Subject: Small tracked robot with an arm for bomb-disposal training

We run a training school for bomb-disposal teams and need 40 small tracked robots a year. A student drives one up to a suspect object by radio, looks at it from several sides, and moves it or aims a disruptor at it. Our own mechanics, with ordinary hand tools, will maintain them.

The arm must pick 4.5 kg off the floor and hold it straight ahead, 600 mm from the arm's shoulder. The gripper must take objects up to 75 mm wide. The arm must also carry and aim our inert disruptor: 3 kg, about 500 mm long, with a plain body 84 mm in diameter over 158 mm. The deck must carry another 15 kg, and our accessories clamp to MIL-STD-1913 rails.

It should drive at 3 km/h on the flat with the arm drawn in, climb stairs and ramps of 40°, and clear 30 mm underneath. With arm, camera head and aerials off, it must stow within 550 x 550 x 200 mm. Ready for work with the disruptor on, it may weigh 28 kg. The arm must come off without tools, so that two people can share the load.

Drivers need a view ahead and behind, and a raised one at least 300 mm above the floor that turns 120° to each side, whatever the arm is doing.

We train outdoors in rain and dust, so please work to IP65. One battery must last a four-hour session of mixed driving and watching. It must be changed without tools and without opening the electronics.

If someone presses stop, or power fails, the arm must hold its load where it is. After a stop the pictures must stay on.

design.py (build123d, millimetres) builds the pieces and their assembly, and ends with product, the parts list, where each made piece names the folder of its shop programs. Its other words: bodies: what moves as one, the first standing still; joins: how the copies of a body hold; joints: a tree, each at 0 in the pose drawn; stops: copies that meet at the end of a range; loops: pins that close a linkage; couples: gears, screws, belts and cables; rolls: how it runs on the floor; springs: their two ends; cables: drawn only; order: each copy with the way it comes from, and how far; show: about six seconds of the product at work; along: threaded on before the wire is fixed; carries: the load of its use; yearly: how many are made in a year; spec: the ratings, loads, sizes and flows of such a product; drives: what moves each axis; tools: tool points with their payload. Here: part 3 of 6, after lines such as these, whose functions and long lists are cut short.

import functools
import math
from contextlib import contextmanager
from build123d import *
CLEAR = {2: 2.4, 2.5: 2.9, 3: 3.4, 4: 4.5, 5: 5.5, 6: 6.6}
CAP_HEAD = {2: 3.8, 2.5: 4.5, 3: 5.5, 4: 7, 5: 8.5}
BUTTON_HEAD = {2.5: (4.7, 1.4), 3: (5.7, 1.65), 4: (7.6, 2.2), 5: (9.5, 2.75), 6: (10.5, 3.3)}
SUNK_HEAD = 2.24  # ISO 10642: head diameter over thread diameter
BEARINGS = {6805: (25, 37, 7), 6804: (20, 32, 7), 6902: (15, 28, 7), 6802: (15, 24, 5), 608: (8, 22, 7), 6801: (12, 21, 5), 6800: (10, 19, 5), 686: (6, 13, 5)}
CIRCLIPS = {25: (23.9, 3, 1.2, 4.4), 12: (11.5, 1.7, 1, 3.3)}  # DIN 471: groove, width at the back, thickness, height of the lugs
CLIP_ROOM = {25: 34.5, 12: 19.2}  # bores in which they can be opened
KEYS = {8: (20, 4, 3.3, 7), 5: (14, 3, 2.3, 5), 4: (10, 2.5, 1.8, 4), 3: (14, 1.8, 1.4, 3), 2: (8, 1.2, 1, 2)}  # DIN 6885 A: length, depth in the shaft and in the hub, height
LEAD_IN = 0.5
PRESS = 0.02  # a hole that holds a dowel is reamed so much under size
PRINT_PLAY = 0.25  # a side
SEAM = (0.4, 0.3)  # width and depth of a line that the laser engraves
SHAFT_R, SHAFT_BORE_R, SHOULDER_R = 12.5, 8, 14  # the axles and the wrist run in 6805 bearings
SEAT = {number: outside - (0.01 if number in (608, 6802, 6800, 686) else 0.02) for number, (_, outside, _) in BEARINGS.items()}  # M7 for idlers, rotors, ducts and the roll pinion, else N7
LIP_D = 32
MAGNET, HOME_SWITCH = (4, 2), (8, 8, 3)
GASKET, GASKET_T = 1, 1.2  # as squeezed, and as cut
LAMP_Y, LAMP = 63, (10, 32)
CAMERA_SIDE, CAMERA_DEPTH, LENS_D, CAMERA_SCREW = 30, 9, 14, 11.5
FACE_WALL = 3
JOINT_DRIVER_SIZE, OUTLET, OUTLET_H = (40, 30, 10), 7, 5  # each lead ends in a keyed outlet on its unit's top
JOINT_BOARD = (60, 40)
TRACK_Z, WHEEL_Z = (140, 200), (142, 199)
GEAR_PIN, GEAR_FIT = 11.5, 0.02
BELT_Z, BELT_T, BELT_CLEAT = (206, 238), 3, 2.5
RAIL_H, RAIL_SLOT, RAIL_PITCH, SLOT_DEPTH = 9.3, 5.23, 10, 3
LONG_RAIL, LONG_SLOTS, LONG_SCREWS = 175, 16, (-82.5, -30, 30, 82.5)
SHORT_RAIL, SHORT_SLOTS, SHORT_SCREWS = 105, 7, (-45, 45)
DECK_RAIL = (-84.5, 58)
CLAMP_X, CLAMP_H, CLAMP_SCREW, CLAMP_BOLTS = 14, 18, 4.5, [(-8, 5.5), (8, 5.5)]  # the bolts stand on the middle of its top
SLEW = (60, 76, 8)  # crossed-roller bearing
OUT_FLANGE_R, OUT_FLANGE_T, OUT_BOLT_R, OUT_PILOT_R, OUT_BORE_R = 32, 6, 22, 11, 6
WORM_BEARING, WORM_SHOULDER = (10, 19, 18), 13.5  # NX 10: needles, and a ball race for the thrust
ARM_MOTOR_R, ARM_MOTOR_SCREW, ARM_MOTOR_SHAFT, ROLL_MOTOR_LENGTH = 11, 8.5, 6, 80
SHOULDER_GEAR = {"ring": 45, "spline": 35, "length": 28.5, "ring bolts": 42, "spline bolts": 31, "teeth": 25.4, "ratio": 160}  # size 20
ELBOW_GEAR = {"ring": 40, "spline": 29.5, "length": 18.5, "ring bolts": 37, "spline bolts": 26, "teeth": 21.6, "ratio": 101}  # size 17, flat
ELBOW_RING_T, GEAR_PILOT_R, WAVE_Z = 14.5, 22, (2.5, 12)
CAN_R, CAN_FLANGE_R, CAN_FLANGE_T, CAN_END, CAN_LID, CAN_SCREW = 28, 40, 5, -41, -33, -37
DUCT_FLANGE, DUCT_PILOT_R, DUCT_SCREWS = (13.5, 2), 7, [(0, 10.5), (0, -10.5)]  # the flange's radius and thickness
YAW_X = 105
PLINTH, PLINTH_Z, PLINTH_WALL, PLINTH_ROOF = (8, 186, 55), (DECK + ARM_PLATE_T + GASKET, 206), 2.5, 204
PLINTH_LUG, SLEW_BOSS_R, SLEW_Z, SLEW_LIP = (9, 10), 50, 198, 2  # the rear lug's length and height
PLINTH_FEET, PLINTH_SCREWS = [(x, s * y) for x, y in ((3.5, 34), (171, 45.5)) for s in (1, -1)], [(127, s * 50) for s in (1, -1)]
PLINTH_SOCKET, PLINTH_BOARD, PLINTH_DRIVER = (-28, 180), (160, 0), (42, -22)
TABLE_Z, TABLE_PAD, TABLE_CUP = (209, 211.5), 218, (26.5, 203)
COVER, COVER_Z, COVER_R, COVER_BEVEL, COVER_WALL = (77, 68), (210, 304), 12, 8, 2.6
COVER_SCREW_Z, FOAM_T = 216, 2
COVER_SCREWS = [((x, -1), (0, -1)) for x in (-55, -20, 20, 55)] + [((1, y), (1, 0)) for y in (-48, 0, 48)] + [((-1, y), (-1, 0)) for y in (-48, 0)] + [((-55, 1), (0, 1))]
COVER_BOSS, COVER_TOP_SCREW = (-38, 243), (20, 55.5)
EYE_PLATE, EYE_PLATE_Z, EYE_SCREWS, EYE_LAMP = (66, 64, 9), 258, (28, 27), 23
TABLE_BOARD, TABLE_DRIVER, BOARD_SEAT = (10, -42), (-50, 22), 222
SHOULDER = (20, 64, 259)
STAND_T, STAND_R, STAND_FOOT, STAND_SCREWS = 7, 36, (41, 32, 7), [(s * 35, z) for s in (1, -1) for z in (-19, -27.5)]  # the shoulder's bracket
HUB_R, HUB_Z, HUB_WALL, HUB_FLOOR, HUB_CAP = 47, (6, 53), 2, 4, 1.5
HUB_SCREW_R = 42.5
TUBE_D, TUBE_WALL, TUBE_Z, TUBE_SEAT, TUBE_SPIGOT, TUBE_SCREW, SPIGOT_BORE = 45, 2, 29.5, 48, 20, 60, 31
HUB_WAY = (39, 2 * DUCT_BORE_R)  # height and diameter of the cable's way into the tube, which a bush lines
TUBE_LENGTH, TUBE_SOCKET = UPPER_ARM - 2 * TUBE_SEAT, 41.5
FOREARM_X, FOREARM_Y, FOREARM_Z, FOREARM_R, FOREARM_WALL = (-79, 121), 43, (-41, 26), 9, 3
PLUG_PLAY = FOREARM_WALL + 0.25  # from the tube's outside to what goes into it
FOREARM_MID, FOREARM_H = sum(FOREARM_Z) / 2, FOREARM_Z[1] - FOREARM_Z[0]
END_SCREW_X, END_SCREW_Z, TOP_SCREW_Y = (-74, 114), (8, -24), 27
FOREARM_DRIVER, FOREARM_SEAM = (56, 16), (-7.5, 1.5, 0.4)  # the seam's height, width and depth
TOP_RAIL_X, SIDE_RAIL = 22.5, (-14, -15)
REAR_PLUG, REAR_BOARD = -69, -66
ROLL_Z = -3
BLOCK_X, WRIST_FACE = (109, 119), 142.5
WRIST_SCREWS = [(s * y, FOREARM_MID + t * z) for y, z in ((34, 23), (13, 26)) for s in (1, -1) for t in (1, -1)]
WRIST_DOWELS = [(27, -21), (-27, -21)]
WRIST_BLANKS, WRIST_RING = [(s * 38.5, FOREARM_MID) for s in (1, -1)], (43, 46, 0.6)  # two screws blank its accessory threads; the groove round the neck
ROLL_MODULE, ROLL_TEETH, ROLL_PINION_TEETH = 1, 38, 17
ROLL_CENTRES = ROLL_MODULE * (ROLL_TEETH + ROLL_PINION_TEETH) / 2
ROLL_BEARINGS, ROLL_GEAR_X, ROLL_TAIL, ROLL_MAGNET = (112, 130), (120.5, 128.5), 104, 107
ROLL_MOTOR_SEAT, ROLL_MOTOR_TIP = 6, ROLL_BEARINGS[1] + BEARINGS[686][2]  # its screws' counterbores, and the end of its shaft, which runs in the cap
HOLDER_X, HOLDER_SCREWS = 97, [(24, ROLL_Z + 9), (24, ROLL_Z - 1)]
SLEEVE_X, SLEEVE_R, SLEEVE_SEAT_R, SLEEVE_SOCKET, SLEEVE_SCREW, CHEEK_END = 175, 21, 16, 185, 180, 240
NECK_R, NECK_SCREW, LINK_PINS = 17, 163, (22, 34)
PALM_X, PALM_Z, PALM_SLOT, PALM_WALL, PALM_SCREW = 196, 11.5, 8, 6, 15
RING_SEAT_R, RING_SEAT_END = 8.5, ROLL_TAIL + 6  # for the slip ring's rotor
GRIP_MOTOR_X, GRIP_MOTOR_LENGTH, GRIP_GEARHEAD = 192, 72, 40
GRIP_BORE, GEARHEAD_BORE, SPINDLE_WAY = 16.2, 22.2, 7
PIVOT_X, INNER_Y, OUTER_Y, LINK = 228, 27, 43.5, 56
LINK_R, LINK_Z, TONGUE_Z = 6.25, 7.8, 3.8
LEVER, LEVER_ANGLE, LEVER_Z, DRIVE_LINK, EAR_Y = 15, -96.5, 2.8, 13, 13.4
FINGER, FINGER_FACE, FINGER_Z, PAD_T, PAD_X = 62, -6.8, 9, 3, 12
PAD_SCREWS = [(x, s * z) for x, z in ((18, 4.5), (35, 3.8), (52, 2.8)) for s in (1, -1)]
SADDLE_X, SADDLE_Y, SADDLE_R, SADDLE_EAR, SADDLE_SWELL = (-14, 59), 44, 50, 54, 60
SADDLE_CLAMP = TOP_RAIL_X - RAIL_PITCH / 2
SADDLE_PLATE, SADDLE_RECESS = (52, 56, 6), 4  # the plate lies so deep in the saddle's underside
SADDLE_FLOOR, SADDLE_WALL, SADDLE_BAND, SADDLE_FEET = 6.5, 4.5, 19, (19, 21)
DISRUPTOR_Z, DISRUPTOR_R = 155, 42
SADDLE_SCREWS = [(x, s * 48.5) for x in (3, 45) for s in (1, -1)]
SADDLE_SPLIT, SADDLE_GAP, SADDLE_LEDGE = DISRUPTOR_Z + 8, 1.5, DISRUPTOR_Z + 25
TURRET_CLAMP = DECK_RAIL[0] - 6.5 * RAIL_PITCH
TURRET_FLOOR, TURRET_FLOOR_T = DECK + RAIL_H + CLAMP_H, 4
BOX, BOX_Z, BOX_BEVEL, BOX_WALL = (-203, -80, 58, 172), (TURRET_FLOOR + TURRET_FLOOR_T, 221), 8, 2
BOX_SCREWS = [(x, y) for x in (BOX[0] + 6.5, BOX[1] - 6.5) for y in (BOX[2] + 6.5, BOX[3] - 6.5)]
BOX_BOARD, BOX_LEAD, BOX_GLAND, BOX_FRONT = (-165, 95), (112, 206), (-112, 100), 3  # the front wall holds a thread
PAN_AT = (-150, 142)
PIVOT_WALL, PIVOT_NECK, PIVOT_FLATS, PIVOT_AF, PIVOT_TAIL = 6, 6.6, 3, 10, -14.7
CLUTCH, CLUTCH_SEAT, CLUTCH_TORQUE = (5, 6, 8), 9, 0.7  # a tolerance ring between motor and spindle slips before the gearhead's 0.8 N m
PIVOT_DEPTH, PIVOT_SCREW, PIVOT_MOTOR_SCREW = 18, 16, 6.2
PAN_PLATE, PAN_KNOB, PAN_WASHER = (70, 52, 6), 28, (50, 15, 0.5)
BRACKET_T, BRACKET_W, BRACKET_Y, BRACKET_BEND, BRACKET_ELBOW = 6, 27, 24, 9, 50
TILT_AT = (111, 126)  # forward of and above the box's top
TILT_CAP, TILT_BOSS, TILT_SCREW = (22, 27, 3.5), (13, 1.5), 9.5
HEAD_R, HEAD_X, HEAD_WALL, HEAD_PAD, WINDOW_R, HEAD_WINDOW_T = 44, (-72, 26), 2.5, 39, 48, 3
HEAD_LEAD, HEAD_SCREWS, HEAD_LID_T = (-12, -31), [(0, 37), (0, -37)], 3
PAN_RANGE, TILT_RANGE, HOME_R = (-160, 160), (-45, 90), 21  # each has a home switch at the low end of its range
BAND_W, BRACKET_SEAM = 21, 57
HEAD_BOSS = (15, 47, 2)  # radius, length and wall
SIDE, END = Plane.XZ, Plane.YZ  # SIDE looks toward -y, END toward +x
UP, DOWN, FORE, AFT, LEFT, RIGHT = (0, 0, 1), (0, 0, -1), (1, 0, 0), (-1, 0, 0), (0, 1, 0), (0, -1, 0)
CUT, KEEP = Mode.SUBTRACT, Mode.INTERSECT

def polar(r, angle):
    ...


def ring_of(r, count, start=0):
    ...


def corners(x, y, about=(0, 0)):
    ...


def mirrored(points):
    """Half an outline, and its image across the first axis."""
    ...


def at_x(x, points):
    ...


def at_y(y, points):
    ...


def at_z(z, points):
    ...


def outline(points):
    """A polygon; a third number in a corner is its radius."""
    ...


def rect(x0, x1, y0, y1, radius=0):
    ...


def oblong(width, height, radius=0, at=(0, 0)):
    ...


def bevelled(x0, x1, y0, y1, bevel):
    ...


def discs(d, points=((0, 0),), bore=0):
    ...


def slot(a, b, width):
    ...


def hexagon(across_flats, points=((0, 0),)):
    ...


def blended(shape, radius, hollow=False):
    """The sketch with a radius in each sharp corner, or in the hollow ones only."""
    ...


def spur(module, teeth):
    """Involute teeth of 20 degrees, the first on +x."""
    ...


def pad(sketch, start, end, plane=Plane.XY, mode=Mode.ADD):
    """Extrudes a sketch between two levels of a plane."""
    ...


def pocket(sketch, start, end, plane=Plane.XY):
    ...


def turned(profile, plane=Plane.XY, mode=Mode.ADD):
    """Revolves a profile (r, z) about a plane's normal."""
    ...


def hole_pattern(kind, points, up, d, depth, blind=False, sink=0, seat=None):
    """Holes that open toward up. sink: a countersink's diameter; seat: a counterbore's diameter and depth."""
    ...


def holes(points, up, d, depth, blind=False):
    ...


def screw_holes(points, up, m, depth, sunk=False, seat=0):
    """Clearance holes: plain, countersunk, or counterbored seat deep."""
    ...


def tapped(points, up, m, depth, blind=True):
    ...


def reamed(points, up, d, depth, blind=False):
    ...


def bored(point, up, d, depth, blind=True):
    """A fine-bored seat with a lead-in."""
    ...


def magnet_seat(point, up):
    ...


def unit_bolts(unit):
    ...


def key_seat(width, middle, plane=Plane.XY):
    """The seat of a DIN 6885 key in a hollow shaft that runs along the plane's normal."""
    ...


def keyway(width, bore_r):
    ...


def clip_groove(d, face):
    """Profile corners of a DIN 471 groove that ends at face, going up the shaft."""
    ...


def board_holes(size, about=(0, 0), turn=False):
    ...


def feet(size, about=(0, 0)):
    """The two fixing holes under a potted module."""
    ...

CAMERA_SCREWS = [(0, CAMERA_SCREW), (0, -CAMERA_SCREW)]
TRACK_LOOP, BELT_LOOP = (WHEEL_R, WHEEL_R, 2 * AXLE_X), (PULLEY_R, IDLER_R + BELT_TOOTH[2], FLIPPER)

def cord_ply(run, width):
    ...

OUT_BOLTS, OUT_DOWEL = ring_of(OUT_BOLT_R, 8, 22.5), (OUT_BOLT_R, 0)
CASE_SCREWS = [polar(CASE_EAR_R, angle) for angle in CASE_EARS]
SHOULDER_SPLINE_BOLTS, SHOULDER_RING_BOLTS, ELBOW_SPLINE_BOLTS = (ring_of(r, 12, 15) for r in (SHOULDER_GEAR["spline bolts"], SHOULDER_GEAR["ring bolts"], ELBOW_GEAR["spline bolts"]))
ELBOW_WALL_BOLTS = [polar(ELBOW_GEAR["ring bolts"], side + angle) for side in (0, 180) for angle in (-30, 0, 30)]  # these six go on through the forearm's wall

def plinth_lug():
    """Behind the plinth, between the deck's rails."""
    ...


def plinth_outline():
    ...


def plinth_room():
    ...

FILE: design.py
def make_plinth():
    """It stands metal to metal on its lug and two feet, which also set the gasket's squeeze."""
    foot, boss_top, yaw = PLINTH_Z[0] - GASKET, SLEW_Z + SLEW[2] + SLEW_LIP, [(YAW_X, 0)]
    front, half = PLINTH[1] - PLINTH_WALL, PLINTH[2] - PLINTH_WALL
    with BuildPart() as part:
        pad(plinth_outline(), *PLINTH_Z)
        pad(plinth_lug(), PLINTH_Z[0], PLINTH_Z[0] + PLINTH_LUG[1])
        pad((plinth_lug() & rect(-10, PLINTH[0] - 0.3, -60, 60)) + discs(8, PLINTH_FEET[2:]), foot, PLINTH_Z[0])
        pad(discs(2 * SLEW_BOSS_R, yaw), PLINTH_Z[1], boss_top)
        pocket(plinth_room(), PLINTH_Z[0], SLEW_Z)
        pocket(plinth_room() & rect(0, YAW_X - SLEW_BOSS_R + 2, -60, 60) & rect(-20, YAW_X - SLEW_BOSS_R + 2, -half, half, 6.5), SLEW_Z, PLINTH_ROOF)
        pocket(rect(YAW_X + SLEW_BOSS_R, front, -40, 40, 6.5), SLEW_Z, PLINTH_ROOF)
        bored((YAW_X, 0, SLEW_Z), DOWN, SLEW[1] - PRESS, SLEW[2])
        pocket(discs(SLEW[1] - 5, yaw), SLEW_Z, boss_top)
        screw_holes([(YAW_X - x, -y, boss_top) for x, y in CASE_SCREWS], UP, 4, boss_top - SLEW_Z, sunk=True)
        tapped(at_z(foot, PLINTH_FEET), DOWN, 4, 7.2)
        tapped(at_z(PLINTH_Z[0], PLINTH_SCREWS), DOWN, 3, 8)
        tapped([(PLINTH[0], *PLINTH_SOCKET)], AFT, 12, PLINTH_WALL, blind=False)
    return part.part


def cover_screws(depth=0):
    """Place and direction of each screw round the cover's skirt, depth under its outside."""
    for (x, y), (u, v) in COVER_SCREWS:
        yield (x * (COVER[0] - depth) if u else x, y * (COVER[1] - depth) if v else y, COVER_SCREW_Z), (u, v, 0)


def shoulder_feet():
    return [(SHOULDER[0] - x, SHOULDER[1] + z) for x, z in STAND_SCREWS]


def make_turntable():
    """The shoulder's floor. Its neck sits in the crossed-roller bearing, and a thick pad ties that to the shoulder's stand and backs the foot of the cover's seal."""
    gap, (low, high), (cup_r, cup_floor) = COVER_WALL + PRINT_PLAY, TABLE_Z, TABLE_CUP
    plate = oblong(2 * (COVER[0] - gap), 2 * (COVER[1] - gap), COVER_R - gap)
    rear, front, edge, rim = SHOULDER[0] - STAND_FOOT[0], SHOULDER[0] + STAND_FOOT[0], SHOULDER[1], cup_r + 3
    seat = outline([(front, edge), (rear, edge), (-rim, 14, 20), (-rim, -rim, 27), (rim - 8, -rim, 27), (front, edge - STAND_FOOT[1], 6)])
    posts = board_holes(JOINT_BOARD, TABLE_BOARD)
    with BuildPart() as part:
        pad(plate, low, high)
        pad(seat, high, TABLE_PAD)
        pad(discs(2 * OUT_FLANGE_R), SLEW_Z + SLEW[2], low)
        turned([(0, SLEW_Z), (SLEW[0] / 2, SLEW_Z), (SLEW[0] / 2, SLEW_Z + SLEW[2]), (0, SLEW_Z + SLEW[2])])
        pad(discs(2 * OUT_PILOT_R - 0.04), SLEW_Z - 2.5, SLEW_Z)
        for (x, y, _), (u, v, _) in cover_screws(gap + 3.5):
            pad(oblong(7 if u else 9, 7 if v else 9, at=(x, y)), high, COVER_SCREW_Z + 3.5)
        pad(discs(7, posts), high, BOARD_SEAT)
        pocket(discs(2 * cup_r), cup_floor, TABLE_PAD)
        pocket(discs(2 * OUT_BORE_R), SLEW_Z - 2.5, cup_floor)
        screw_holes(at_z(cup_floor, OUT_BOLTS), UP, 4, cup_floor - SLEW_Z)
        reamed([(-OUT_BOLT_R, 0, cup_floor)], UP, 4.05, cup_floor - SLEW_Z)
        tapped(at_z(TABLE_PAD, shoulder_feet()), UP, 4, TABLE_PAD - low, blind=False)
        screw_holes(at_z(low, feet(JOINT_DRIVER_SIZE, TABLE_DRIVER)), DOWN, 3, high - low, sunk=True)
        tapped(at_z(BOARD_SEAT, posts), UP, 3, 6)
        for point, up in cover_screws(gap):
            tapped([point], up, 3, 7, blind=False)
    return part.part


def cover_body(wall):
    with BuildPart(mode=Mode.PRIVATE) as body:
        pad(oblong(2 * (COVER[0] - wall), 2 * (COVER[1] - wall), COVER_R - wall), COVER_Z[0], COVER_Z[1] - wall)
        bevel = COVER_BEVEL - 0.6 * wall
        chamfer(body.faces().sort_by(Axis.Z)[-1].edges(), bevel)
        fillet([e for e in body.edges() if abs(e.tangent_at(0.5).Z) < 1e-6 and e.center().Z > COVER_Z[0] + 1], 4 - wall)
    return body.part


def neck_slot(width):
    """Open downward from the shoulder's axis, so that the cover lifts off with the arm in place."""
    return discs(width) + rect(-width / 2, width / 2, COVER_Z[0] - SHOULDER[2], 0)


def make_cover_seal():
    """Closed-cell foam that closes the cover's slot, glued all over to the motor's flange, the stand's aprons and the turntable's pad."""
    with BuildPart() as part:
        pad((neck_slot(2 * CAN_FLANGE_R + 2) - discs(2 * SHOULDER_GEAR["spline"])) & rect(-50, 50, TABLE_Z[1] - SHOULDER[2], CAN_FLANGE_R - 1.5), 0, FOAM_T)
    return part.part


def make_shoulder_cover():
    inserts, neck = corners(*EYE_SCREWS, (0, EYE_PLATE_Z)), (SHOULDER[0], SHOULDER[2])
    with BuildPart() as part:
        add(cover_body(0))
        pad(discs(2 * CAN_FLANGE_R + 7, [neck]), 12 - COVER[1], -COVER[1], SIDE)  # a brow over the motor's flange
        add(cover_body(COVER_WALL), mode=CUT)
        pocket(discs(2 * CAN_FLANGE_R + 2, [neck]), 10 - COVER[1], COVER_WALL - COVER[1], SIDE)
        turned([(0, COVER[1]), (22, COVER[1]), (20, COVER[1] + 2), (20, COVER[1] + 6, 1), (0, COVER[1] + 6)], Plane((COVER_BOSS[0], 0, COVER_BOSS[1]), z_dir=RIGHT))
        pocket(discs(24 + 2 * PRINT_PLAY, [COVER_BOSS]), COVER[1] - COVER_WALL, COVER[1] + 6, SIDE)
        pocket(Pos(*neck) * neck_slot(2 * SHOULDER_GEAR["spline"] + 2), -COVER[1], COVER_WALL - COVER[1], SIDE)
        pad(discs(6.4, [COVER_TOP_SCREW]), SHOULDER[2] + STAND_R, COVER_Z[1] - 1)
        screw_holes([(*COVER_TOP_SCREW, COVER_Z[1])], UP, 3, COVER_Z[1] - SHOULDER[2] - STAND_R, sunk=True)
        pad(discs(9, inserts), COVER[0] - 6, COVER[0] - 1, END)
        pocket(discs(4, inserts) + oblong(46, 36, 3, (0, EYE_PLATE_Z)), COVER[0] - 6, COVER[0], END)
        for point, up in cover_screws():
            screw_holes([point], up, 3, COVER_WALL)
    return part.part


def make_camera_plate():
    """On the shoulder's front; x across, y up, z forward."""
    width, height, thick = EYE_PLATE
    with BuildPart() as part:
        pad(oblong(width, height, 5), 0, thick)
        pocket(oblong(width - 5, 39, 3.1), 0, thick - FACE_WALL)
        pocket(discs(LENS_D + 1), 0, thick)
        for s in (1, -1):
            pocket(oblong(*LAMP, 2.1, (s * EYE_LAMP, 0)), 0, thick)
        screw_holes(at_z(thick, CAMERA_SCREWS), UP, 3, FACE_WALL, sunk=True)
        screw_holes(at_z(thick, corners(*EYE_SCREWS)), UP, 3, thick)
    return part.part


# ================================================================ upper arm; z = 0 is the shoulder reducer's input face, x runs along the tube
HUB_SCREWS = ring_of(HUB_SCREW_R, 4, 30)
ELBOW_INPUT = FOREARM_WALL + CAN_FLANGE_T
SHOULDER_OUTPUT, ELBOW_OUTPUT = SHOULDER_GEAR["length"], ELBOW_INPUT + ELBOW_GEAR["length"]

def tube_screws(x, radius):
    return [((x, y, TUBE_Z + z), (0, y / radius, z / radius)) for y, z in ring_of(radius, 6)]


def arm_hub(face, bolts):
    """A drum whose floor lies on a reducer's output face; its skirt covers the reducer."""
    spigot_r, axis = TUBE_SOCKET / 2 - 0.05, Plane((0, 0, TUBE_Z), z_dir=FORE)
    seat_y, floor = (HUB_Z[1] - HUB_Z[0]) / 2, face + HUB_FLOOR
    pad(blended(discs(2 * HUB_R) + rect(0, TUBE_SEAT, -seat_y, seat_y), 6.5, hollow=True), *HUB_Z)
    pad(discs(2 * spigot_r), TUBE_SEAT, TUBE_SEAT + TUBE_SPIGOT, axis)
    pocket(blended(discs(2 * (HUB_R - HUB_WALL)) - discs(7, HUB_SCREWS), 3.2), floor, HUB_Z[1])
    pocket(discs(SPIGOT_BORE), TUBE_SEAT, TUBE_SEAT + TUBE_SPIGOT, axis)
    holes([(TUBE_SEAT, 0, HUB_WAY[0])], FORE, HUB_WAY[1], TUBE_SEAT - HUB_R + HUB_WALL + 1)
    screw_holes(at_z(floor, bolts), UP, 3, HUB_FLOOR)
    tapped(at_z(HUB_Z[1], HUB_SCREWS), UP, 3, 7.5)
    for point, up in tube_screws(TUBE_SCREW, spigot_r):
        tapped([point], up, 4, 8, blind=False)


def duct_seat(face, depth):
    reamed([(0, 0, face + HUB_FLOOR)], UP, 2 * DUCT_PILOT_R, depth)
    tapped(at_z(face + HUB_FLOOR, DUCT_SCREWS), UP, 2.5, depth, blind=False)


def make_arm_hub():
    """At the shoulder; the reducer's ring pilots it."""
    with BuildPart() as part:
        arm_hub(SHOULDER_OUTPUT, SHOULDER_RING_BOLTS)
        bored((0, 0, HUB_Z[0]), DOWN, 2 * SHOULDER_GEAR["ring"] + 0.04, SHOULDER_OUTPUT - HUB_Z[0])
        duct_seat(SHOULDER_OUTPUT, HUB_FLOOR)
    return part.part


def make_elbow_hub():
    """Its pilot enters the reducer's spline."""
    with BuildPart() as part:
        arm_hub(ELBOW_OUTPUT, ELBOW_SPLINE_BOLTS)
        pocket(discs(2 * (HUB_R - HUB_WALL)), HUB_Z[0], ELBOW_OUTPUT)
        pad(discs(2 * GEAR_PILOT_R - 0.04), ELBOW_OUTPUT - 1.5, ELBOW_OUTPUT)
        duct_seat(ELBOW_OUTPUT, HUB_FLOOR + 1.5)
    return part.part


def make_hub_cap():
    with BuildPart() as part:
        pad(discs(2 * HUB_R), 0, HUB_CAP)
        screw_holes(at_z(HUB_CAP, HUB_SCREWS), UP, 3, HUB_CAP)
    return part.part


def tube_end(z, inward):
    """Profile corners of a bored end, from the outside in."""
    floor = z + inward * (TUBE_SPIGOT + 1)
    return [(TUBE_D / 2, z), (TUBE_SOCKET / 2, z, LEAD_IN), (TUBE_SOCKET / 2, floor), (TUBE_D / 2 - TUBE_WALL, floor + inward * 0.5)]


TUBE_PROFILE = tube_end(0, 1) + tube_end(TUBE_LENGTH, -1)[::-1]


def make_arm_tube():
    """Stands along z."""
    with BuildPart() as part:
        turned(TUBE_PROFILE)
        for z in (TUBE_SCREW - TUBE_SEAT, TUBE_LENGTH - TUBE_SCREW + TUBE_SEAT):
            for (x, y), way in zip(ring_of(TUBE_D / 2, 6), ring_of(1, 6)):
                screw_holes([(x, y, z)], (*way, 0), 4, TUBE_WALL + 1)
    return part.part


# ================================================================ forearm
ROLL_AXIS = Plane((0, 0, ROLL_Z), x_dir=LEFT, z_dir=FORE)
ROLL_MOTOR, ROLL_SWITCH = (-ROLL_CENTRES, ROLL_Z), (BLOCK_X[0], 0, ROLL_Z + 18)


def forearm_section(less=0):
    return oblong(2 * (FOREARM_Y - less), FOREARM_H - 2 * less, FOREARM_R - less, (0, FOREARM_MID))


def end_screws(x, side, less=0):
    return [(x, side * (FOREARM_Y - less), z) for z in END_SCREW_Z]


def top_screws(x, less=0):
    return [(x, s * TOP_SCREW_Y, FOREARM_Z[1] - less) for s in (1, -1)]


def forearm_seam():
    height, width, _ = FOREARM_SEAM
    return slot((SIDE_RAIL[0] + SHORT_RAIL / 2, height), (END_SCREW_X[1], height), width)


def make_forearm():
    """A length of rectangular tube."""
    with BuildPart() as part:
        pad(forearm_section() - forearm_section(FOREARM_WALL), *FOREARM_X, END)
        bored((0, FOREARM_Y, FOREARM_MID), LEFT, 2 * CAN_R, FOREARM_R, blind=False)
        pocket(forearm_seam(), FOREARM_Y - FOREARM_SEAM[2], FOREARM_Y, SIDE)
        screw_holes([(x, FOREARM_Y, FOREARM_MID + y) for x, y in ELBOW_WALL_BOLTS], LEFT, 3, FOREARM_WALL)
        screw_holes(at_z(FOREARM_Z[0], feet(JOINT_DRIVER_SIZE, FOREARM_DRIVER)), DOWN, 3, FOREARM_WALL, sunk=True)
        screw_holes([p for x in END_SCREW_X for p in top_screws(x)], UP, 3, FOREARM_WALL, sunk=True)
        for s in (1, -1):
            screw_holes([p for x in END_SCREW_X for p in end_screws(x, s)], (0, s, 0), 3, FOREARM_WALL)
        tapped([(TOP_RAIL_X + x, 0, FOREARM_Z[1]) for x in LONG_SCREWS], UP, 3, FOREARM_WALL, blind=False)
        tapped([(SIDE_RAIL[0] + x, -FOREARM_Y, SIDE_RAIL[1]) for x in SHORT_SCREWS], RIGHT, 3, FOREARM_WALL, blind=False)
    return part.part


def make_rear_cap():
    """Carries the forearm's board."""
    posts = board_holes(JOINT_BOARD, (0, FOREARM_MID))
    with BuildPart() as part:
        pad(forearm_section(), FOREARM_X[0] - 3, FOREARM_X[0], END)
        pad(forearm_section(PLUG_PLAY), FOREARM_X[0], REAR_PLUG, END)
        pad(discs(7, posts), REAR_PLUG, REAR_BOARD, END)
        pocket(blended(oblong(42, 55, at=(0, FOREARM_MID)) + oblong(74, 22, at=(0, FOREARM_MID)), 4.2), FOREARM_X[0] - 1.2, REAR_PLUG, END)
        tapped(top_screws(END_SCREW_X[0], PLUG_PLAY), UP, 3, 6)
        tapped(at_x(REAR_BOARD, posts), FORE, 3, 6)
        for s in (1, -1):
            tapped(end_screws(END_SCREW_X[0], s, PLUG_PLAY), (0, s, 0), 3, 6)
    return part.part


def make_wrist_block():
    """Holds the roll shaft's rear bearing and the roll motor."""
    back, front = BLOCK_X
    with BuildPart() as part:
        pad(forearm_section(PLUG_PLAY), back, front, END)
        bored((front, 0, ROLL_Z), FORE, SEAT[6805], 7)
        pocket(discs(CLIP_ROOM[25], [(0, ROLL_Z)]), back, front, END)
        tapped(top_screws(END_SCREW_X[1], PLUG_PLAY), UP, 3, 6)
        reamed([(front, *ROLL_MOTOR)], FORE, 10, front - back)
        holes([(front, 0, -29.5)], FORE, 12, front - back)
        screw_holes([(front, ROLL_MOTOR[0], ROLL_Z + s * ARM_MOTOR_SCREW) for s in (1, -1)], FORE, 2, front - back, seat=ROLL_MOTOR_SEAT)
        reamed(at_x(front, WRIST_DOWELS), FORE, 4 - PRESS, front - back)
        tapped(at_x(front, WRIST_SCREWS), FORE, 3, front - back, blind=False)
        tapped(at_x(front, HOLDER_SCREWS), FORE, 3, front - back, blind=False)
        for s in (1, -1):
            tapped(end_screws(END_SCREW_X[1], s, PLUG_PLAY), (0, s, 0), 3, 6)
    return part.part


def make_wrist_cap():
    """Fluted between its screws; covers the roll gears, and holds the outer bearing of each."""
    top, bottom = FOREARM_Z[1] + 2.5, FOREARM_Z[0] - 2.5
    flutes = [(y, z) for y in (-23.5, 0, 23.5) for z in (top, bottom)] + [(s * (FOREARM_Y + 2.5), FOREARM_MID + z) for s in (1, -1) for z in (-12, 12)]
    with BuildPart() as part:
        pad(forearm_section() - discs(11, flutes), FOREARM_X[1], WRIST_FACE, END)
        pad(forearm_section(PLUG_PLAY), BLOCK_X[1], FOREARM_X[1], END)
        pocket(discs(43, [(0, ROLL_Z)]) + discs(21, [ROLL_MOTOR]), BLOCK_X[1], ROLL_BEARINGS[1], END)
        bored((ROLL_BEARINGS[1], *ROLL_MOTOR), AFT, SEAT[686], BEARINGS[686][2])
        pocket(discs(10.6, [ROLL_MOTOR]), ROLL_MOTOR_TIP, ROLL_MOTOR_TIP + 1, END)
        pocket(discs(LIP_D, [(0, ROLL_Z)]), BLOCK_X[1], WRIST_FACE, END)
        pocket(rect(22, 34, -16, 9, 5.5) + rect(-9, 9, -36.5, -26, 5.1), BLOCK_X[1], WRIST_FACE - 3, END)
        bored((ROLL_BEARINGS[1], 0, ROLL_Z), AFT, SEAT[6805], 7)
        bored((WRIST_FACE, 0, ROLL_Z), FORE, 35, 4)
        reamed(at_x(BLOCK_X[1], WRIST_DOWELS), AFT, 4.02, 7, blind=True)
        screw_holes(at_x(WRIST_FACE, WRIST_SCREWS), FORE, 3, WRIST_FACE - BLOCK_X[1], seat=3)
        hole_pattern("tap", at_x(WRIST_FACE, WRIST_BLANKS), FORE, 3, 10, blind=True, seat=(6, 3))
        pocket(discs(WRIST_RING[1], [(0, ROLL_Z)], WRIST_RING[0]), WRIST_FACE - WRIST_RING[2], WRIST_FACE, END)
    return part.part


# These four stand along z, which lies along the forearm.
ROLL_SHAFT_PROFILE = [
    (GRIP_BORE / 2, RING_SEAT_END), (RING_SEAT_R, RING_SEAT_END), (RING_SEAT_R, ROLL_TAIL, 0.3),
    (SHAFT_R, ROLL_TAIL, LEAD_IN), *clip_groove(25, ROLL_BEARINGS[0]), (SHAFT_R, ROLL_BEARINGS[1] + 7), (SHOULDER_R, ROLL_BEARINGS[1] + 7, 0.3),
    (SHOULDER_R, WRIST_FACE + 1), (NECK_R, WRIST_FACE + 1, 0.4), (NECK_R, SLEEVE_X), (SLEEVE_SEAT_R - 0.02, SLEEVE_X), (SLEEVE_SEAT_R - 0.02, SLEEVE_SOCKET - 0.3, LEAD_IN),
    (GEARHEAD_BORE / 2, SLEEVE_SOCKET - 0.3, LEAD_IN), (GEARHEAD_BORE / 2, GRIP_MOTOR_X - GRIP_GEARHEAD - 1), (GRIP_BORE / 2, GRIP_MOTOR_X - GRIP_GEARHEAD - 1, LEAD_IN)]
ROLL_GEAR_PROFILE = [
    (SHAFT_R + GEAR_FIT / 2, BLOCK_X[1], 0.3), (14.3, BLOCK_X[1]), (14.3, ROLL_GEAR_X[0]), (ROLL_MODULE * (ROLL_TEETH + 2) / 2, ROLL_GEAR_X[0]),
    (ROLL_MODULE * (ROLL_TEETH + 2) / 2, ROLL_GEAR_X[1]), (14.3, ROLL_GEAR_X[1]), (14.3, ROLL_BEARINGS[1]), (SHAFT_R + GEAR_FIT / 2, ROLL_BEARINGS[1], 0.3)]
ROLL_PINION_PROFILE = [
    ((ARM_MOTOR_SHAFT + GEAR_FIT) / 2, ROLL_GEAR_X[0], 0.3), (ROLL_MODULE * (ROLL_PINION_TEETH + 2) / 2, ROLL_GEAR_X[0]), (ROLL_MODULE * (ROLL_PINION_TEETH + 2) / 2, ROLL_GEAR_X[1]),
    ((ARM_MOTOR_SHAFT + GEAR_FIT) / 2, ROLL_GEAR_X[1], 0.3)]
SLEEVE_PROFILE = [
    (SLEEVE_SEAT_R, SLEEVE_X, 0.3), (SLEEVE_R, SLEEVE_X, 1), (SLEEVE_R, 188), (SLEEVE_R - 0.6, 188), (SLEEVE_R - 0.6, 190), (SLEEVE_R, 190), (SLEEVE_R, PALM_X + 2),
    (13.2, CHEEK_END), (SPINDLE_WAY / 2, CHEEK_END), (SPINDLE_WAY / 2, GRIP_MOTOR_X), (GEARHEAD_BORE / 2, GRIP_MOTOR_X), (GEARHEAD_BORE / 2, SLEEVE_SOCKET), (SLEEVE_SEAT_R, SLEEVE_SOCKET)]
ROLL_KEY = sum(ROLL_GEAR_X) / 2


def sleeve_screws(radius):
    return [((x, y, SLEEVE_SCREW), (x / radius, y / radius, 0)) for x, y in ring_of(radius, 4, 45)]


def neck_screws():
    return [((x, y, NECK_SCREW), (x / NECK_R, y / NECK_R, 0)) for x, y in ring_of(NECK_R, 4)]


def make_roll_shaft():
    """The neck; the gripper's motor lies in its bore, where four set screws steady it."""
    with BuildPart() as part:
        turned(ROLL_SHAFT_PROFILE)
        key_seat(4, ROLL_KEY)
        magnet_seat((0, SHAFT_R, ROLL_MAGNET), LEFT)
        for point, up in neck_screws():
            tapped([point], up, 4, NECK_R - GEARHEAD_BORE / 2 + 0.5, blind=False)
        for point, up in sleeve_screws(SLEEVE_SEAT_R):
            tapped([point], up, 3, 5.5, blind=False)
    return part.part


def make_roll_gear():
    with BuildPart() as part:
        turned(ROLL_GEAR_PROFILE)
        pad(spur(ROLL_MODULE, ROLL_TEETH), BLOCK_X[1], ROLL_BEARINGS[1], mode=KEEP)
        pocket(keyway(4, SHAFT_R), BLOCK_X[1], ROLL_BEARINGS[1])
    return part.part


def make_roll_pinion():
    """Keyed to the gearhead's shaft, whose end runs in a bearing that takes two thirds of the tooth force."""
    with BuildPart() as part:
        turned(ROLL_PINION_PROFILE)
        pad(spur(ROLL_MODULE, ROLL_PINION_TEETH), BLOCK_X[1], WRIST_FACE, mode=KEEP)
        pocket(keyway(2, ARM_MOTOR_SHAFT / 2), *ROLL_GEAR_X)
    return part.part


def make_sleeve():
    """Its cone is slotted into two cheeks that take the palm."""
    with BuildPart() as part:
        turned(SLEEVE_PROFILE)
        pocket(oblong(50, 2 * PALM_Z + 0.1), PALM_X, CHEEK_END)
        tapped([(s * PALM_SCREW, 0, PALM_X) for s in (1, -1)], UP, 4, 7)
        screw_holes([(s * ARM_MOTOR_SCREW, 0, PALM_X) for s in (1, -1)], UP, 2, PALM_X - GRIP_MOTOR_X, sunk=True)
        for point, up in sleeve_screws(SLEEVE_R):
            screw_holes([point], up, 3, 6, sunk=True)
    return part.part


def make_ring_holder():
    """Keeps the slip ring's stator from turning."""
    with BuildPart() as part:
        pad(discs(20, [(0, ROLL_Z)]) + rect(0, 29, ROLL_Z - 6, ROLL_Z + 14, 2), HOLDER_X - 3, HOLDER_X + 3, END)
        pad(rect(19, 29, ROLL_Z - 6, ROLL_Z + 14, 2), HOLDER_X + 3, BLOCK_X[0], END)
        pocket(discs(12.8, [(0, ROLL_Z)]) + discs(CLEAR[3], HOLDER_SCREWS), HOLDER_X - 3, BLOCK_X[0], END)
    return part.part


# ================================================================ gripper
def lever_pin(angle):
    x, y = polar(LEVER, angle + LEVER_ANGLE)
    return (PIVOT_X + x, INNER_Y + y)


def crosshead_x(angle):
    x, y = lever_pin(angle)
    return x - math.sqrt(DRIVE_LINK**2 - (y - EAR_Y) ** 2)


def make_palm():
    pivots = [(PIVOT_X, s * y) for y in (INNER_Y, OUTER_Y) for s in (1, -1)]
    with BuildPart() as part:
        pad(outline(mirrored([(243, 14, 20), (238, OUTER_Y + 9, 9), (215, OUTER_Y + 9, 12), (206, SLEEVE_R, 6.5), (PALM_X, SLEEVE_R)])), -PALM_Z, PALM_Z)
        pocket(rect(PALM_X + PALM_WALL, 250, -60, 60), -PALM_SLOT, PALM_SLOT)
        holes([(PALM_X + PALM_WALL, 0, 0)], FORE, SPINDLE_WAY, PALM_WALL)
        screw_holes([(PALM_X + PALM_WALL, s * PALM_SCREW, 0) for s in (1, -1)], FORE, 4, PALM_WALL, sunk=True)
        reamed(at_z(PALM_Z, pivots), UP, 4 - PRESS, 2 * PALM_Z)
    return part.part


def finger_link():
    pad(slot((0, 0), (LINK, 0), 2 * LINK_R), -TONGUE_Z, TONGUE_Z)
    pad(slot((0, 0), (LINK, 0), 2 * LINK_R) & rect(-10, LINK - 13, -10, 10), -LINK_Z, LINK_Z)
    reamed([(x, 0, LINK_Z) for x in LINK_PINS], UP, 3 - PRESS, 2 * LINK_Z)


def link_pivots():
    reamed([(0, 0, LINK_Z)], UP, 4.05, 2 * LINK_Z)
    reamed([(LINK, 0, TONGUE_Z)], UP, 4.05, 2 * TONGUE_Z)


def make_outer_link():
    with BuildPart() as part:
        finger_link()
        link_pivots()
    return part.part


def make_inner_link():
    """Its lever reaches toward the crosshead."""
    pin = polar(LEVER, LEVER_ANGLE)
    with BuildPart() as part:
        pad(blended(slot((0, 0), pin, 8) + slot((0, 0), (LINK, 0), 2 * LINK_R), 4.2), -LEVER_Z, LEVER_Z)
        finger_link()
        link_pivots()
        reamed([(*pin, LEVER_Z)], UP, 3.05, 2 * LEVER_Z)
    return part.part


def make_drive_link():
    with BuildPart() as part:
        pad(slot((0, 0), (DRIVE_LINK, 0), 8), LEVER_Z + 0.2, LINK_Z)
        reamed([(x, 0, LINK_Z) for x in (0, DRIVE_LINK)], UP, 3 - PRESS, LINK_Z - LEVER_Z - 0.2)
    return part.part


def make_crosshead():
    """The spindle's nut; it slides between the palm's walls."""
    with BuildPart() as part:
        pad(slot((0, -EAR_Y), (0, EAR_Y), 8), -LEVER_Z, LEVER_Z)
        pad(oblong(8, 12), 0.1 - PALM_SLOT, PALM_SLOT - 0.1)
        reamed([(0, s * EAR_Y, LEVER_Z) for s in (1, -1)], UP, 3.05, 2 * LEVER_Z)
        tapped([(4, 0, 0)], FORE, 5, 8, blind=False)
    return part.part


def finger_side(less=0):
    """Seen from the gripping face."""
    return outline(mirrored([(FINGER - less, 6 - less, 4), (24, FINGER_Z - less), (PAD_X if less else -10, FINGER_Z - less)]))


def make_finger():
    """The origin is its inner pin."""
    span = OUTER_Y - INNER_Y
    with BuildPart() as part:
        pad(outline([(-6.5, FINGER_FACE, 4), (FINGER, FINGER_FACE), (FINGER, -2.5), (24, span + 2, 4.5), (21, span + 7), (-6.5, span + 7, 6)]), -FINGER_Z, FINGER_Z)
        pad(finger_side(), -30, 30, SIDE, KEEP)
        pocket(rect(-10, LINK_R + 1, -30, 30), -TONGUE_Z - 0.2, TONGUE_Z + 0.2)
        pocket(slot((30, 0), (42, 0), 6), -30, -3.5, SIDE)
        reamed([(0, y, FINGER_Z) for y in (0, span)], UP, 4 - PRESS, 2 * FINGER_Z)
        tapped(at_y(FINGER_FACE, PAD_SCREWS), RIGHT, 2, 4.5)
    return part.part


def make_finger_pad():
    with BuildPart() as part:
        pad(finger_side(0.5) - discs(3.6, PAD_SCREWS), 0, PAD_T)
    return part.part


# ================================================================ saddle
SADDLE_SEAT = FOREARM_Z[1] + RAIL_H + CLAMP_H + SADDLE_PLATE[2]
SADDLE_BASE, SADDLE_INSERTS = SADDLE_SEAT - SADDLE_RECESS, corners(*SADDLE_FEET, (SADDLE_CLAMP, 0))


def saddle_plate(more=0):
    length, width, _ = SADDLE_PLATE
    return oblong(length + 2 * more, width + 2 * more, 5 + more)


def make_saddle():
    """Its sides swell round the disruptor."""
    side = [(SADDLE_BASE, SADDLE_Y, 2), (108, SADDLE_Y - 2, 16), (128, SADDLE_SWELL, 26), (SADDLE_SPLIT - 7, SADDLE_SWELL, 10), (SADDLE_SPLIT, SADDLE_EAR)]
    room = [(SADDLE_BASE + SADDLE_FLOOR, SADDLE_Y - SADDLE_WALL, 5), (110, SADDLE_Y - SADDLE_WALL - 1), (131, SADDLE_SWELL - 4, 20), (SADDLE_SPLIT - 14, SADDLE_SWELL - 4), (SADDLE_SPLIT - 11, DISRUPTOR_R - 2)]
    with BuildPart() as part:
        pad(outline([(y, z, *r) for z, y, *r in mirrored(side)]), *SADDLE_X, END)
        pocket(discs(2 * DISRUPTOR_R, [(0, DISRUPTOR_Z)]), *SADDLE_X, END)
        pocket(outline([(y, z, *r) for z, y, *r in mirrored(room)]), SADDLE_X[0] + SADDLE_WALL, SADDLE_X[1] - SADDLE_WALL, END)
        pad(discs(12, SADDLE_INSERTS), SADDLE_SEAT, SADDLE_SEAT + 10)
        pocket(Pos(SADDLE_CLAMP, 0) * saddle_plate(PRINT_PLAY), SADDLE_BASE, SADDLE_SEAT)
        pocket(discs(5, SADDLE_INSERTS), SADDLE_SEAT, SADDLE_SEAT + 8.3)
        holes([(SADDLE_X[1] - 7, -SADDLE_SWELL, 143)], RIGHT, 3, 5)  # lets the powder out
        pocket(Pos(SADDLE_CLAMP, 0) * discs(CAP_HEAD[4] + 2, CLAMP_BOLTS), SADDLE_SEAT, SADDLE_BASE + SADDLE_FLOOR)
        pocket(discs(5, SADDLE_SCREWS), SADDLE_SPLIT - 10, SADDLE_SPLIT)
    return part.part


def make_saddle_plate():
    """The saddle's foot. It is bolted metal to metal to the clamp, and to four inserts that lie flush in the saddle, so no screw squeezes nylon."""
    thick = SADDLE_PLATE[2]
    with BuildPart() as part:
        pad(saddle_plate(), 0, thick)
        screw_holes(at_z(thick, CLAMP_BOLTS), UP, 4, thick)
        screw_holes(at_z(0, corners(*SADDLE_FEET)), DOWN, 4, thick, sunk=True)
    return part.part


def make_saddle_cap():
    """Relieved inside, so that it bears on a band at each pair of screws."""
    low = SADDLE_SPLIT + SADDLE_GAP
    with BuildPart() as part:
        pad(discs(2 * SADDLE_R, [(0, DISRUPTOR_Z)]) & rect(-60, 60, low, 220), *SADDLE_X, END)
        pad(outline([(y, z, *r) for z, y, *r in mirrored([(low, SADDLE_EAR), (SADDLE_LEDGE, SADDLE_EAR, 2)])]), *SADDLE_X, END)
        pocket(discs(2 * DISRUPTOR_R, [(0, DISRUPTOR_Z)]), *SADDLE_X, END)
        pocket(discs(2 * DISRUPTOR_R + 8, [(0, DISRUPTOR_Z)]) & rect(-38, 38, low, 220), SADDLE_X[0] + SADDLE_BAND, SADDLE_X[1] - SADDLE_BAND, END)
        screw_holes(at_z(SADDLE_LEDGE, SADDLE_SCREWS), UP, 4, SADDLE_LEDGE - low, seat=5)
    return part.part


# ================================================================ turret
PIVOT_SCREWS = [(s * PIVOT_SCREW, 0) for s in (1, -1)]
SPINDLE_PROFILE = [(0, PIVOT_TAIL), (4.2, PIVOT_TAIL, 0.3), (4.2, -12.2), (6, -12.2, 0.3), *clip_groove(12, -10), (6, 0), (7.25, 0), (7.25, PIVOT_NECK + PIVOT_FLATS, 0.3), (0, PIVOT_NECK + PIVOT_FLATS)]
BAND_R = (HEAD_R + 0.15, HEAD_R + 1.2)
BAND_PROFILE = [(BAND_R[0], -BAND_W / 2), (BAND_R[1], -BAND_W / 2), (BAND_R[1], BAND_W / 2), (BAND_R[0], BAND_W / 2)]
PAN_SWITCH, PAN_MAGNET = polar(HOME_R, -90), polar(HOME_R, -90 - PAN_RANGE[0])
TILT_SWITCH, TILT_SEAT = polar(HOME_R, 180 - TILT_RANGE[0]), 36
BRACKET_FOOT = PAN_PLATE[2] + PIVOT_NECK - PIVOT_WALL


def drive_slot():
    return slot((-4.5, 0), (4.5, 0), PIVOT_AF + 0.1)


def make_turret_floor():
    tab = rect(TURRET_CLAMP - 18, TURRET_CLAMP + 18, DECK_RAIL[1] - 12, DECK_RAIL[1] + 12, 3)
    with BuildPart() as part:
        pad(bevelled(*BOX, BOX_BEVEL) + tab, 0, TURRET_FLOOR_T)
        screw_holes([(TURRET_CLAMP + x, DECK_RAIL[1] + y, TURRET_FLOOR_T) for x, y in CLAMP_BOLTS], UP, 4, TURRET_FLOOR_T, sunk=True)
        screw_holes(at_z(TURRET_FLOOR_T, BOX_SCREWS), UP, 3, TURRET_FLOOR_T)
        holes(at_z(TURRET_FLOOR_T, board_holes(JOINT_BOARD, BOX_BOARD)), UP, 4.2, TURRET_FLOOR_T)  # clinch standoffs
        tapped([(*BOX_GLAND, TURRET_FLOOR_T)], UP, 8, TURRET_FLOOR_T, blind=False)
    return part.part


def make_turret_box():
    rear, front, right, left = BOX
    low, top = BOX_Z
    room = blended(bevelled(rear + BOX_WALL, front - BOX_FRONT, right + BOX_WALL, left - BOX_WALL, 14), 6.5)
    with BuildPart() as part:
        pad(bevelled(*BOX, BOX_BEVEL), low, top)
        pocket(room, low, top - BOX_WALL)
        pad(oblong(2 * PIVOT_SCREW + 10, 28, 6, PAN_AT), top - PIVOT_WALL, top)
        pocket(discs(17, [PAN_AT]), top - PIVOT_WALL, top)
        screw_holes([(PAN_AT[0] + x, PAN_AT[1], top) for x, _ in PIVOT_SCREWS], UP, 3, PIVOT_WALL, sunk=True)
        tapped(at_z(low, BOX_SCREWS), DOWN, 3, 7)
        tapped([(front, *BOX_LEAD)], FORE, 6, BOX_FRONT, blind=False)
    return part.part


def make_pivot_housing():
    """z = 0 lies against the wall that it is screwed to."""
    with BuildPart() as part:
        pad(outline(mirrored([(PIVOT_SCREW + 4, 5, 3), (6, 13, 8), (-6, 13, 8), (-PIVOT_SCREW - 4, 5, 3)])), -PIVOT_DEPTH, 0)
        bored((0, 0, 0), UP, SEAT[6801], 10)
        pocket(discs(CLIP_ROOM[12]), 3 - PIVOT_DEPTH, 0)
        reamed([(0, 0, 3 - PIVOT_DEPTH)], UP, 7, 3)
        screw_holes([(0, s * PIVOT_MOTOR_SCREW, 3 - PIVOT_DEPTH) for s in (1, -1)], UP, 2, 3)
        tapped(at_z(0, PIVOT_SCREWS), UP, 3, 7)
    return part.part


def make_pivot_spindle():
    """Its bore takes the motor's shaft in a tolerance ring, its flats drive the link."""
    with BuildPart() as part:
        turned(SPINDLE_PROFILE)
        reamed([(0, 0, PIVOT_TAIL)], DOWN, CLUTCH[1], CLUTCH_SEAT, blind=True)
        for s in (1, -1):
            pocket(rect(-10, 10, s * PIVOT_AF / 2, s * 10), PIVOT_NECK, PIVOT_NECK + PIVOT_FLATS)
        tapped([(0, 0, PIVOT_NECK + PIVOT_FLATS)], UP, 3, 7)
    return part.part


def make_pan_washer():
    """The pan plate leans on it when the head is pushed."""
    outside, bore, thick = PAN_WASHER
    with BuildPart() as part:
        pad(discs(outside, bore=bore), 0, thick)
    return part.part


def make_pan_plate():
    length, width, thick = PAN_PLATE
    with BuildPart() as part:
        pad(oblong(length, width, 4), 0, thick)
        pocket(drive_slot(), 0, PIVOT_FLATS + 0.1)
        magnet_seat((*PAN_MAGNET, 0), DOWN)
        screw_holes([(0, 0, thick)], UP, 3, thick, sunk=True)
        tapped([(s * PAN_KNOB, 0, thick) for s in (1, -1)], UP, 4, thick, blind=False)
    return part.part


def bracket_arm(bottom):
    """The bracket's upright and its arm, from the side; heights are above the box."""
    half, (x, z) = BRACKET_W / 2, TILT_AT
    arm = outline([(-half, bottom), (half, bottom), (half, z - half, BRACKET_ELBOW - BRACKET_W), (x + 13, z - half, 3), (x + 13, z + half, 3), (-half, z + half, BRACKET_ELBOW)])
    elbow = polar(BRACKET_ELBOW - half, 135)
    return arm - discs(15, [(BRACKET_ELBOW - half + elbow[0], z + half - BRACKET_ELBOW + elbow[1])]) - Pos(x, z) * drive_slot()


def bracket_foot():
    return oblong(PAN_PLATE[0], BRACKET_W, 4) + rect(-BRACKET_W / 2, BRACKET_W / 2, 0, BRACKET_Y - BRACKET_BEND) - discs(CLEAR[4], [(s * PAN_KNOB, 0) for s in (1, -1)])


def make_head_bracket():
    """One bend; the origin is the pan axis on the box's top."""
    bend = (BRACKET_Y - BRACKET_BEND, BRACKET_FOOT + BRACKET_T + BRACKET_BEND)
    with BuildPart() as part:
        pad(bracket_foot(), BRACKET_FOOT, BRACKET_FOOT + BRACKET_T)
        pad(discs(2 * (BRACKET_BEND + BRACKET_T), [bend], 2 * BRACKET_BEND) & rect(bend[0], 60, 0, bend[1]), -BRACKET_W / 2, BRACKET_W / 2, END)
        pad(bracket_arm(bend[1]), -BRACKET_Y, -BRACKET_Y - BRACKET_T, SIDE)
        pocket(oblong(BRACKET_W, SEAM[0], at=(0, BRACKET_SEAM)), -BRACKET_Y, -BRACKET_Y - SEAM[1], SIDE)
        tapped([(TILT_AT[0], BRACKET_Y, TILT_AT[1] + s * TILT_SCREW) for s in (1, -1)], RIGHT, 3, BRACKET_T, blind=False)
        magnet_seat((TILT_AT[0] - HOME_R, BRACKET_Y + BRACKET_T, TILT_AT[1]), LEFT)
    return part.part


def make_tilt_cap():
    width, height, thick = TILT_CAP
    with BuildPart() as part:
        pad(bevelled(-width / 2, width / 2, -height / 2, height / 2, 5), 0, thick)
        pad(discs(TILT_BOSS[0]), thick, thick + TILT_BOSS[1])
        screw_holes([(0, s * TILT_SCREW, thick) for s in (1, -1)], UP, 3, thick)
        screw_holes([(0, 0, thick + TILT_BOSS[1])], UP, 3, thick + TILT_BOSS[1])
    return part.part


def make_head_shell():
    """The origin is on the tilt axis; the pivot sits on a pad inside its right wall."""
    back, front = HEAD_X
    bore_r = HEAD_R - HEAD_WALL
    with BuildPart() as part:
        turned([(bore_r, back), (HEAD_R, back), (HEAD_R, front - 2), (WINDOW_R - 1, front - 2), (WINDOW_R - 1, front), (0, front), (0, front - FACE_WALL), (bore_r, front - FACE_WALL)], END)
        pad(discs(2 * bore_r + 1) & rect(-HEAD_R, -HEAD_PAD, -20, 20), -PIVOT_SCREW - 6, front - 1, END)
        pad(discs(10, HEAD_SCREWS), back, back + 8, END)
        pad(oblong(*HOME_SWITCH[:2], at=TILT_SWITCH), TILT_SEAT, HEAD_PAD + 0.5, SIDE)
        pocket(discs(4, HEAD_SCREWS), back, back + 5, END)
        pocket(discs(17), HEAD_PAD, HEAD_R, SIDE)
        screw_holes([(x, -HEAD_R, 0) for x, _ in PIVOT_SCREWS], RIGHT, 3, HEAD_R - HEAD_PAD, sunk=True)
        pocket(discs(LENS_D + 1) + discs(5, [HEAD_LEAD]), front - FACE_WALL, front, END)
        screw_holes(at_x(front, CAMERA_SCREWS), FORE, 3, FACE_WALL, sunk=True)
    return part.part


def make_head_lid():
    back, lip_r, spigot_r = HEAD_X[0], HEAD_R - HEAD_WALL - PRINT_PLAY, HEAD_BOSS[0] - HEAD_BOSS[2] - PRINT_PLAY
    with BuildPart() as part:
        turned([(0, back - HEAD_LID_T), (HEAD_R, back - HEAD_LID_T, 1), (HEAD_R, back), (lip_r, back), (lip_r, back + 6, LEAD_IN), (lip_r - 2, back + 6), (lip_r - 2, back), (0, back)], END)
        pocket(oblong(11, 2 * HEAD_R), back, back + 6, END)
        pad(discs(2 * spigot_r, bore=2 * spigot_r - 4), back - HEAD_LID_T - 6, back - HEAD_LID_T, END)
        screw_holes(at_x(back - HEAD_LID_T, HEAD_SCREWS), AFT, 3, HEAD_LID_T)
    return part.part


def make_head_boss():
    """A cup of undyed nylon on the lid's spigot."""
    (r, length, wall), face = HEAD_BOSS, HEAD_X[0] - HEAD_LID_T
    with BuildPart() as part:
        turned([(r - wall, face), (r, face), (r, face - length), (0, face - length), (0, face - length + wall), (r - wall, face - length + wall)], END)
        fillet(part.faces().sort_by(Axis.X)[0].edges(), wall)
    return part.part

def make_head_band():
    with BuildPart() as part:
        turned(BAND_PROFILE)
        holes([(BAND_R[1], 0, 0)], FORE, 16, 4)
    return part.part


def make_head_window():
    with BuildPart() as part:
        pad(discs(2 * WINDOW_R) - discs(4, [HEAD_LEAD]), 0, HEAD_WINDOW_T)
    return part.part


# ================================================================ bought parts, drawn simply
def solid_of(profile):
    with BuildPart() as part:
        turned(profile)
    return part.part


def socket_screw(m, length, head, key):
    """head: its profile from the shank to its top."""
    top = head[-1][1]
    with BuildPart() as part:
        turned([(0, -length), (m / 2, -length, 0.12 * m), *head, (0, top)])
        pocket(hexagon(key), top - 0.35 * m, top)
    return part.part


def make_cap_screw(m, length):
    return socket_screw(m, length, [(m / 2, 0), (CAP_HEAD[m] / 2, 0), (CAP_HEAD[m] / 2, m, 0.1 * m)], 0.78 * m)


def make_button_screw(m, length):
    d, height = BUTTON_HEAD[m]
    return socket_screw(m, length, [(m / 2, 0), (d / 2, 0), (d / 2, 0.15 * height), (0.42 * d, 0.6 * height), (0.25 * d, height)], 0.62 * m)


def make_sunk_screw(m, length):
    return socket_screw(m, length, [(m / 2, (1 - SUNK_HEAD) * m / 2), (SUNK_HEAD * m / 2, 0)], 0.62 * m)


def make_set_screw(m, length):
    return socket_screw(m, length, [(m / 2, 0)], 0.5 * m)


def make_thumb_screw(m, length, knob_d, height):
    return solid_of([(0, -length), (m / 2, -length, 0.4), (m / 2, 0), (m + 1.5, 0), (m + 1.5, height - 5), (knob_d / 2, height - 5), (knob_d / 2, height, 0.8), (0, height)])


def make_dowel(d, length):
    return solid_of([(0, 0), (d / 2, 0, 0.3), (d / 2, length, 0.3), (0, length)])


def make_ring(bore, outside, low, high):
    return solid_of([(bore / 2, low), (outside / 2, low), (outside / 2, high), (bore / 2, high)])


def make_nut(m, across_flats, height):
    with BuildPart() as part:
        pad(hexagon(across_flats) - discs(m), 0, height)
    return part.part


def make_clinch_nut(m, hole, outside, height):
    """Closed at its far end."""
    return solid_of([(m / 2, -0.9), (hole / 2, -0.9), (hole / 2, 0), (outside / 2, 0), (outside / 2, 2), (m / 2 + 0.6, 2), (m / 2 + 0.6, height), (0, height), (0, height - 2.5), (m / 2, height - 2.5)])


def make_worm_bearing():
    """z = 0 is the face of its thrust washer."""
    bore, outside, width = WORM_BEARING
    return solid_of([(bore / 2 + 0.02, 3.2), (8.7, 3.2), (8.7, 0.5), (outside / 2, 0.5), (outside / 2, width), (bore / 2 + 0.02, width)])


def make_track_cord():
    return cord_ply(TRACK_LOOP, TRACK_Z)


def make_flipper_cord():
    return cord_ply(BELT_LOOP, BELT_Z)


def bearing_ring(bore, outside, width, outer):
    """The row of balls or rollers is drawn as a rib of the outer ring."""
    r0, r1 = bore / 2, outside / 2
    race, lip = r0 + 0.3 * (r1 - r0), r0 + 0.62 * (r1 - r0)
    rib = [(lip, 0.3 * width), (race + 0.2, 0.4 * width), (race + 0.2, 0.6 * width), (lip, 0.7 * width)]
    return solid_of([(lip, 0), *rib, (lip, width), (r1, width), (r1, 0)]) if outer else make_ring(bore, 2 * race, 0, width)


def make_bearing_ring(number, outer):
    return bearing_ring(*BEARINGS[number], outer)


def make_lip_seal(bore, outside, width):
    r0, r1 = bore / 2, outside / 2
    return solid_of([(r0, 0.5), (r0 + 1, 0.5), (r0 + 1.2, width - 1.2), (r1 - 1, width - 1.2), (r1 - 1, 0), (r1, 0), (r1, width), (r0 + 0.6, width), (r0, 1.5)])


def make_end_cover():
    return solid_of([(10.5, 0), (12, 0), (12, 5), (0, 5), (0, 3.5), (10.5, 3.5)])


def make_circlip(d):
    """z = 0 is the face that bears."""
    groove, back, thickness, lug = CIRCLIPS[d]
    r = groove / 2
    lugs = discs(2 * (r + lug)) & rect(-2 * d, 0, -lug - 0.6, lug + 0.6)
    with BuildPart() as part:
        pad(discs(2 * r + 1.5 * back, [(0.25 * back, 0)]) + lugs - discs(groove) - rect(-2 * d, 0, -0.6, 0.6), -thickness, 0)
        pocket(discs(0.45 * lug, [polar(r + 0.55 * lug, 180 + s * math.degrees((0.6 + lug / 2) / (r + 0.55 * lug))) for s in (1, -1)]), -thickness, 0)
    return part.part


def make_key(width):
    """Stands in its seat, on +x of a hollow shaft."""
    length, depth, _, height = KEYS[width]
    with BuildPart() as part:
        pad(slot((0, (width - length) / 2), (0, (length - width) / 2), width), SHAFT_R - depth, SHAFT_R - depth + height, END)
    return part.part


def gearmotor(radius, length, pilot, shaft, screws, m, head, can_r=None):
    """z = 0 is its face; head: the gearhead's length; can_r: the motor's radius, where it differs from the gearhead's."""
    can = [(radius - 1, -length, 0.6), (radius - 1, 0.7 * -length), (radius, 0.7 * -length), (radius, -head - 1), (radius - 0.5, -head - 1), (radius - 0.5, -head)]
    with BuildPart() as part:
        turned([(0, -length), *([(can_r, -length, 0.6), (can_r, -head - 0.5)] if can_r else can),
                (radius, -head), (radius, 0), (pilot / 2 - 0.02, 0), (pilot / 2 - 0.02, 2, 0.2), (shaft / 2 + 0.05, 2), (shaft / 2 + 0.05, -4), (0, -4)])
        pocket(discs(m, screws), -2.5 * m, 0)
    return part.part


def make_drive_motor(unit):
    """Gearhead, motor and brake behind one another, with a joint line between each two."""
    r, (head, *rest) = unit["r"], unit["lengths"]
    with BuildPart() as part:
        add(gearmotor(r, head + sum(rest), unit["pilot"], unit["shaft"][0], unit_bolts(unit), unit["bolts"][1], head, r))
        for k in range(len(rest)):
            pocket(discs(2 * r + 1, bore=2 * r - 1), -head - sum(rest[:k]), -head - sum(rest[:k]) - 1)
    return part.part


def make_drive_motor_output(unit, key, start):
    d, length = unit["shaft"]
    with BuildPart() as part:
        turned([(0, -3.9), (d / 2, -3.9), (d / 2, length, LEAD_IN), (0, length)])
        pad(rect(0, d / 2 + key - KEYS[key][1], 0.02 - key / 2, key / 2 - 0.02), start + 1, length - 1)
    return part.part


ARM_MOTOR_SCREWS = [(0, s * ARM_MOTOR_SCREW) for s in (1, -1)]
PIVOT_MOTOR_SCREWS = [(0, s * PIVOT_MOTOR_SCREW) for s in (1, -1)]
GRIP_MOTOR_SCREWS = [(s * ARM_MOTOR_SCREW, 0) for s in (1, -1)]
